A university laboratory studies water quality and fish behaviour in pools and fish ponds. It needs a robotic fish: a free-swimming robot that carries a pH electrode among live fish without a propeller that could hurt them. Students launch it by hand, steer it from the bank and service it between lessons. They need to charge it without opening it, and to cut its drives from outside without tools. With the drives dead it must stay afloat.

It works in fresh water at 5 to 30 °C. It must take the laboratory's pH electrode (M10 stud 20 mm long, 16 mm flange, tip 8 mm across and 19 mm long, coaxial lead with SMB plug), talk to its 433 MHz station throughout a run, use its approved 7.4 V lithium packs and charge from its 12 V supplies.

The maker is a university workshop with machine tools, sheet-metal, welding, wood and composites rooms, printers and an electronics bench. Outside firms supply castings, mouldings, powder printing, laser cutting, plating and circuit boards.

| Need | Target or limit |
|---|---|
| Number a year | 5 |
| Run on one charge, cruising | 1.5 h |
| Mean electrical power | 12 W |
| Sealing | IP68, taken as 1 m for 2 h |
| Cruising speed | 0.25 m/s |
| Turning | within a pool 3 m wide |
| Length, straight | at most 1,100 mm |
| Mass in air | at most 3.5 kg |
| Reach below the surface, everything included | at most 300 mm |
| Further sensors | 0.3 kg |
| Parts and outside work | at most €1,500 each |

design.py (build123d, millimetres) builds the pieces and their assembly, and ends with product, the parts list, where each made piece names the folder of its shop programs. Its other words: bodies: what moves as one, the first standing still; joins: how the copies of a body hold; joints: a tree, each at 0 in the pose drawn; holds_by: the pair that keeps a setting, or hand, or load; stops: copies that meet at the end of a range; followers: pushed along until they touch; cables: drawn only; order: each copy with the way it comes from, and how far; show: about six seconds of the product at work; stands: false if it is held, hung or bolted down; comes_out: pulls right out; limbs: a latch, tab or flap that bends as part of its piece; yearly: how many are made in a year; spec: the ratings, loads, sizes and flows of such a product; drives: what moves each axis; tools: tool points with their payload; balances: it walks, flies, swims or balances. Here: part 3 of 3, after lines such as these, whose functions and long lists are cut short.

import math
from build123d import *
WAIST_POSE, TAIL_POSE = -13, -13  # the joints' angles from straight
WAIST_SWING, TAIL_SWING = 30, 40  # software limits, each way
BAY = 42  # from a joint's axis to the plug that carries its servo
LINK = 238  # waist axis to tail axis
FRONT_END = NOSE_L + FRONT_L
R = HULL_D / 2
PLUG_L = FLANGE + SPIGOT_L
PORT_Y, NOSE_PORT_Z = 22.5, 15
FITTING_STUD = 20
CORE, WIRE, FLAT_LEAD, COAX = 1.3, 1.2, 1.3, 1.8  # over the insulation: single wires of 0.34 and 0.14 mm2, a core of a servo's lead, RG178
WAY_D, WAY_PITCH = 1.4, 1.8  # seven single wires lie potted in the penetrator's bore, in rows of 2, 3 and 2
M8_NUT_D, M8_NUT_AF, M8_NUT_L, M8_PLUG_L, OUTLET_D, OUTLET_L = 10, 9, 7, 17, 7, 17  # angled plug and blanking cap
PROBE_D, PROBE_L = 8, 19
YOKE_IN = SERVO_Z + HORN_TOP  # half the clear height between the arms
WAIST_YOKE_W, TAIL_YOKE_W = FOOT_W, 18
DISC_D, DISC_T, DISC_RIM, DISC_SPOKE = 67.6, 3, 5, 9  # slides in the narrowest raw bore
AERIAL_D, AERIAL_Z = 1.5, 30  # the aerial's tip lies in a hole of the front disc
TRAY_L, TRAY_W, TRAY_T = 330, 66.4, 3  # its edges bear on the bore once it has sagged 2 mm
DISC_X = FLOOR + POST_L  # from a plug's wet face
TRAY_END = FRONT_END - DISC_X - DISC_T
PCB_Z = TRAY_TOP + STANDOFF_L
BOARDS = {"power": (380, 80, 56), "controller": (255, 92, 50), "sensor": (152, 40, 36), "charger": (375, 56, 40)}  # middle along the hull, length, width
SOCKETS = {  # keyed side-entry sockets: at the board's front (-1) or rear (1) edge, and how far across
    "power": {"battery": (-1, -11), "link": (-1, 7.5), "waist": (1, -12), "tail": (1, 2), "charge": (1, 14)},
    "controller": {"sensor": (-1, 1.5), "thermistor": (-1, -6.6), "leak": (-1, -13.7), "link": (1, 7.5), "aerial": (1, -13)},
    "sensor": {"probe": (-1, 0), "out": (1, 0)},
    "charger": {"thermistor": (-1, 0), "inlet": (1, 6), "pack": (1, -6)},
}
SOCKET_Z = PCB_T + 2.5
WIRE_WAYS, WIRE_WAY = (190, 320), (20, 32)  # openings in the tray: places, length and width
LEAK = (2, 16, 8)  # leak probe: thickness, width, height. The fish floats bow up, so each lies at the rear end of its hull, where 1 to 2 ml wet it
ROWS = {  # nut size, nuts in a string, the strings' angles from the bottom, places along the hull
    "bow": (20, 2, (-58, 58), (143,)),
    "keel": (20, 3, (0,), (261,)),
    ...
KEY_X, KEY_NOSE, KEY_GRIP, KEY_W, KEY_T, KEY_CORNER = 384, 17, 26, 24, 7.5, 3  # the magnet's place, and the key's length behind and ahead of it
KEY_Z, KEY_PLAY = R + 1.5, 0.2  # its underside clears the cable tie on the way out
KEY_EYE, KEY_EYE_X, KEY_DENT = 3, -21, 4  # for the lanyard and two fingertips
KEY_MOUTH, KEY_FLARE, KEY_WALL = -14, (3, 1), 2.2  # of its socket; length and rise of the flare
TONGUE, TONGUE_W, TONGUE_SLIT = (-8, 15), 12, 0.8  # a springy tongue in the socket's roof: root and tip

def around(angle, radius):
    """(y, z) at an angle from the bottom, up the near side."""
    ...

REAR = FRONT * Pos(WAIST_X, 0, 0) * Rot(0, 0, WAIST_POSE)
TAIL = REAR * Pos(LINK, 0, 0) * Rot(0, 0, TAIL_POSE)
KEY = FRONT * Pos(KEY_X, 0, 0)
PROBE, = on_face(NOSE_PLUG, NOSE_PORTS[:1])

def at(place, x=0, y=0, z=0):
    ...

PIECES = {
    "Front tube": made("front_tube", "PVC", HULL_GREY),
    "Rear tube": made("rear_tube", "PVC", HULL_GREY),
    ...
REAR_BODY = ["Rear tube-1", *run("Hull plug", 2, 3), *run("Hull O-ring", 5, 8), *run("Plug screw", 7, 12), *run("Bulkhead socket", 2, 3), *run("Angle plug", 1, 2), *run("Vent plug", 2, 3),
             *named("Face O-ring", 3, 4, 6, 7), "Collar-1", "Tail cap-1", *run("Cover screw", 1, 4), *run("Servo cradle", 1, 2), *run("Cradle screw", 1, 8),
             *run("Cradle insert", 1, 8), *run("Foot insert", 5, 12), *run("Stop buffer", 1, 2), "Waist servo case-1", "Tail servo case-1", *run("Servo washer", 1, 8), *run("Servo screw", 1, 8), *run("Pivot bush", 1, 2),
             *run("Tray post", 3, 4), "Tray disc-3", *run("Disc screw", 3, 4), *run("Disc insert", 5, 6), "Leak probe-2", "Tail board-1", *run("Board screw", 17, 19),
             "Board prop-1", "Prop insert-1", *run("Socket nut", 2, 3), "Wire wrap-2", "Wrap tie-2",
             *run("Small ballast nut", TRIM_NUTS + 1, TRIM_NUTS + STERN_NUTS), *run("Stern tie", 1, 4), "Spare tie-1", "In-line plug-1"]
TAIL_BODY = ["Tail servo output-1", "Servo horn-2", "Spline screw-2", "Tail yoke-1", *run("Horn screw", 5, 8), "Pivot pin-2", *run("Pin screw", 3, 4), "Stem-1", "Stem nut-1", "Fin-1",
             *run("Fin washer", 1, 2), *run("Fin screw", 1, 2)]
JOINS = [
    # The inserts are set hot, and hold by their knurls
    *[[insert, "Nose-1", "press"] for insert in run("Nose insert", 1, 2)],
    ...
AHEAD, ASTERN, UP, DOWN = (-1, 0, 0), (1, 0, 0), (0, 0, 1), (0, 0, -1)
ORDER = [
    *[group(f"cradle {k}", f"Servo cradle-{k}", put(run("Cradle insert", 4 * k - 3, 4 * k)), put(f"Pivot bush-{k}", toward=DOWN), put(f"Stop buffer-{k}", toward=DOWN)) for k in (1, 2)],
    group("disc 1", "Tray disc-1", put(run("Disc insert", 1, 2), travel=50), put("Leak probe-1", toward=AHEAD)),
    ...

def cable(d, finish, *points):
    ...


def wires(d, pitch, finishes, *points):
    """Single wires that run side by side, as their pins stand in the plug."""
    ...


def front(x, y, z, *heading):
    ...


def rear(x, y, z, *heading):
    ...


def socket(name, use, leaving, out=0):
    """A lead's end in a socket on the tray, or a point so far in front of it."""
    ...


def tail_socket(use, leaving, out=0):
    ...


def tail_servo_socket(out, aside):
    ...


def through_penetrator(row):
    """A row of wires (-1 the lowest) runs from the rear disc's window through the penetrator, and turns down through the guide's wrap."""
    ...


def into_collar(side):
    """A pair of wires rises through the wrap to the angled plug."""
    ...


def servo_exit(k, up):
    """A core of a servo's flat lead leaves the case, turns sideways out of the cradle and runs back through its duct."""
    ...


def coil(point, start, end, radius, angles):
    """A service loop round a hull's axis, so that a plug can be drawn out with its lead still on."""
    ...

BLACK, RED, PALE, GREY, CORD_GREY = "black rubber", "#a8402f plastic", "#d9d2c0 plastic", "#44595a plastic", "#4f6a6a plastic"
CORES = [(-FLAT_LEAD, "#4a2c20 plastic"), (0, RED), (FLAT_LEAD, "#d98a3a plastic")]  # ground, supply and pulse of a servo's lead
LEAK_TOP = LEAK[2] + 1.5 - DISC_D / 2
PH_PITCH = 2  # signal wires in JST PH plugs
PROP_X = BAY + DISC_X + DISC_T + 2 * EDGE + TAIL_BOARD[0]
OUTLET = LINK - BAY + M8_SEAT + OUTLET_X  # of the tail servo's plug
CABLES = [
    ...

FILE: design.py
    # supply and signals for the rear hull
    *wires(CORE, WAY_PITCH, (PALE, PALE), front(BOARDS["power"][0] + BOARDS["power"][1] / 2 - 1, SOCKETS["power"]["tail"][1] - 2.5, PCB_Z + SOCKET_Z, *ASTERN), *through_penetrator(-1),
           front(FRONT_END + 3, -16, -52, -0.6, 0.8, -1), front(FRONT_END - 2, -6, -84, -0.1, 0, -1), front(FRONT_END - 15, -12, -132, *DOWN), rear(-19, -20, -150, *ASTERN),
           rear(6, -27, -125, *UP), rear(16, -32, -76, 0.25, 0, 1), *into_collar(1)),
    *wires(WIRE, WAY_PITCH, (GREY, GREY), front(BOARDS["power"][0] + BOARDS["power"][1] / 2 - 1, SOCKETS["power"]["tail"][1] + 2.5, PCB_Z + SOCKET_Z, *ASTERN), *through_penetrator(1),
           front(FRONT_END + 11, -12, -54, -0.5, 1, -0.6), front(FRONT_END - 28, 22, -84, -0.1, 0, -1), front(FRONT_END - 14, 10, -128, 0.7, -0.5, -1), rear(-25, -20, -180, *DOWN),
           rear(-8, -24, -199, *ASTERN), rear(7, -28, -186, *UP), rear(-4, -34, -110, *UP), rear(11, -33, -66, 0.6, 0.3, 1), *into_collar(-1)),
    *wires(CORE, WAY_PITCH, (RED, BLACK), rear(BAY + FITTING_STUD, -PORT_Y, -1, *ASTERN), rear(BAY + DISC_X, -20.5, 6, 1, 0.2, 0.9), rear(BAY + DISC_X + 15, -18, 14.5, 1, 0.2, 0),
           tail_socket("supply", -1, 4), tail_socket("supply", -1)),
    *wires(WIRE, WAY_PITCH, (GREY, GREY), rear(BAY + FITTING_STUD, -PORT_Y, 1, *ASTERN), rear(BAY + DISC_X, -15, 13, 1, 0.5, 0.7), tail_socket("signal", -1, 10), tail_socket("signal", -1)),
    # tail servo, outside and inside the hull
    *[cable(FLAT_LEAD, finish, *servo_exit(1, up), rear(OUTLET + 6 + up, 15.5, -17, -0.3, 0.2, -1), rear(OUTLET + 2 + up, 19, -22.5, -0.5, 1, 0), rear(OUTLET + up, PORT_Y, -OUTLET_L, *UP)) for up, finish in CORES],
    *[cable(CORE, finish, rear(LINK - BAY - FITTING_STUD, PORT_Y, up, *AHEAD), *coil(rear, LINK - BAY - FITTING_STUD - 7 + up, LINK - BAY - PLUG_L - 4 + up, 22, range(225, -46, -90)),
            tail_servo_socket(4, -up), tail_servo_socket(0, -up)) for up, finish in CORES],
    # rear leak probe: forward under the tail board, and up round its edge
    *wires(WIRE, PH_PITCH, (BLACK, RED), rear(PROP_X - LEAK[0], 4, LEAK_TOP - 2, *AHEAD), rear(PROP_X - 24, 20, -17, -1, 0.6, 0.7), rear(PROP_X - 36, 26, -5, -0.5, 0, 1),
           rear(PROP_X - 46, 14, 12, -0.5, -1, 0.3), tail_socket("leak", -1, 5), tail_socket("leak", -1)),
    # aerial: 60 of coaxial lead, then a quarter wave of 173 in the dry, under the part of the tube that floats out of the water
    cable(AERIAL_D, PALE, socket("controller", "aerial", 1, -2), front(WIRE_WAYS[1] - 11, -9, 21, *UP), front(WIRE_WAYS[1] - 24, -3, AERIAL_Z, *AHEAD),
          front(WIRE_WAYS[1] - 44, 0, AERIAL_Z, *AHEAD), front(TRAY_END - TRAY_L - DISC_T, 0, AERIAL_Z, *AHEAD)),
    # the key's lanyard runs down the far side, and in a long loop under the hull to the waist yoke's far edge, clear of the wires
    cable(1.2, CORD_GREY, ["key", at(KEY, KEY_EYE_X, 0, KEY_Z + KEY_T - 1), [0, 0, 1]], front(KEY_X + KEY_EYE_X - 4, 9, KEY_Z + KEY_T + 2, -0.6, 1, -0.2),
          *[front(x, *around(a, r), -0.3, *around(a + 90, 1)) for x, a, r in ((ROWS["key"][3][0] + 7, 215, R + 3), (ROWS["key"][3][0] - 5, 255, R + 4))],
          front(ROWS["key"][3][0] - 21, 50, -30, 0, -0.3, -1), front(ROWS["key"][3][0] - 16, 10, -68, 0.1, -1, -0.4), front(ROWS["key"][3][0] - 6, -16, -96, 0.4, -0.2, -1), front(FRONT_END - 104, -20, -139, 1, 0, -1),
          front(FRONT_END - 36, -8, -175, 1, 0.3, 0), front(FRONT_END - 2, 6, -145, 0.3, 0.2, 1), front(FRONT_END + 10, 12, -88, 0, 0.1, 1), front(FRONT_END + 4, WAIST_YOKE_W / 2 + 1, -YOKE_IN, *UP)),
]

# ======== The gait: both joints beat at one frequency, the fin a quarter behind; a shifted middle turns the fish
# The ballast rights the hull with 0.35 N m a radian, so it rolls by itself at 1.3 Hz, and the high fin would rock it there: the controller skips 1.0 to 1.9 beats a second.
# It cruises at 0.83, as here, with 4 degrees of roll; a dash at 2 beats and two thirds of these swings rolls it 7, and asks 0.7 N m of the waist and 0.5 of the tail at the peak.
BEAT, WAIST_BEAT, TAIL_BEAT, STEER, BEAT_STEPS, BEATS = 1.2, 15, 25, 13, 8, 5
SHOW = [{"move": {"waist": round(WAIST_BEAT * math.sin(2 * math.pi * k / BEAT_STEPS) + steer - WAIST_POSE, 1),
                  "tail": round(-TAIL_BEAT * math.cos(2 * math.pi * k / BEAT_STEPS) + steer - TAIL_POSE, 1)}, "seconds": BEAT / BEAT_STEPS, "steady": True}
        for k in range(-1, BEATS * BEAT_STEPS - 1) for steer in [STEER * math.sin(math.pi * min(max(k / BEAT_STEPS - 2, 0) / 2.5, 1))]]

product = {
    "name": "Two-hull robotic fish",
    "yearly": 5,
    "pieces": PIECES,
    "bodies": {"front": ["Front tube-1"], "rear": REAR_BODY, "tail": TAIL_BODY, "key": ["Magnet key-1", "Magnet-1"]},
    "joins": JOINS,
    "joints": [
        {"name": "waist", "type": "hinge", "on": "front", "moves": "rear", "at": at(REAR), "axis": [0, 0, 1], "range": [s * WAIST_SWING - WAIST_POSE for s in (-1, 1)]},
        {"name": "tail", "type": "hinge", "on": "rear", "moves": "tail", "at": at(TAIL), "axis": [0, 0, 1], "range": [s * TAIL_SWING - TAIL_POSE for s in (-1, 1)]},
        {"name": "key", "type": "slide", "on": "front", "moves": "key", "at": at(KEY, 0, 0, KEY_Z + KEY_T / 2), "axis": [-1, 0, 0], "range": [0, KEY_NOSE - KEY_MOUTH], "comes_out": True,
         "holds_by": ["Key socket-1", "Magnet key-1"]},
    ],
    "stops": [{"joint": "key", "at": 0, "between": ["Magnet key-1", "Key socket-1"]}],
    "limbs": [{"name": "detent", "of": "Key socket-1", "box": [[TONGUE[0], -(TONGUE_W + TONGUE_SLIT) / 2, KEY_Z + KEY_T / 2], [TONGUE[1] + TONGUE_SLIT / 2, (TONGUE_W + TONGUE_SLIT) / 2, KEY_Z + 2 * KEY_T]],
               "at": at(KEY, TONGUE[0], 0, KEY_Z + KEY_T + KEY_PLAY + KEY_WALL / 2), "axis": [0, -1, 0], "range": [0, 3.5]}],
    "followers": [{"joint": "detent", "between": ["detent", "Magnet key-1"], "toward": -1}],
    "drives": [
        {"joint": "waist", "by": ["Waist servo case-1", "Waist servo output-1"], "rated": 1.05, "peak": 3.2, "speed": 460, "brake": False},
        {"joint": "tail", "by": ["Tail servo case-1", "Tail servo output-1"], "rated": 0.33, "peak": 1, "speed": 350, "brake": False},
    ],
    "tools": [{"on": "pH probe-1", "at": at(PROBE, 0, 0, PROBE_L), "payload_kg": 0.3}],  # more sensors are carried in place of ballast nuts, not on the probe
    "balances": True,  # it weighs 98.5% of the water that it displaces, and its centre of mass lies 12 mm under its centre of buoyancy
    "stands": False,
    "cables": CABLES,
    "order": ORDER,
    "show": SHOW,
    "spec": {"grams": 3150,
             "volts": 7.4, "watts": 12, "ip": 68, "run_hours": 1.5,
             "loads": [{"joint": "waist", "newton_metres": 3.2}, {"joint": "tail", "newton_metres": 1}]},
}
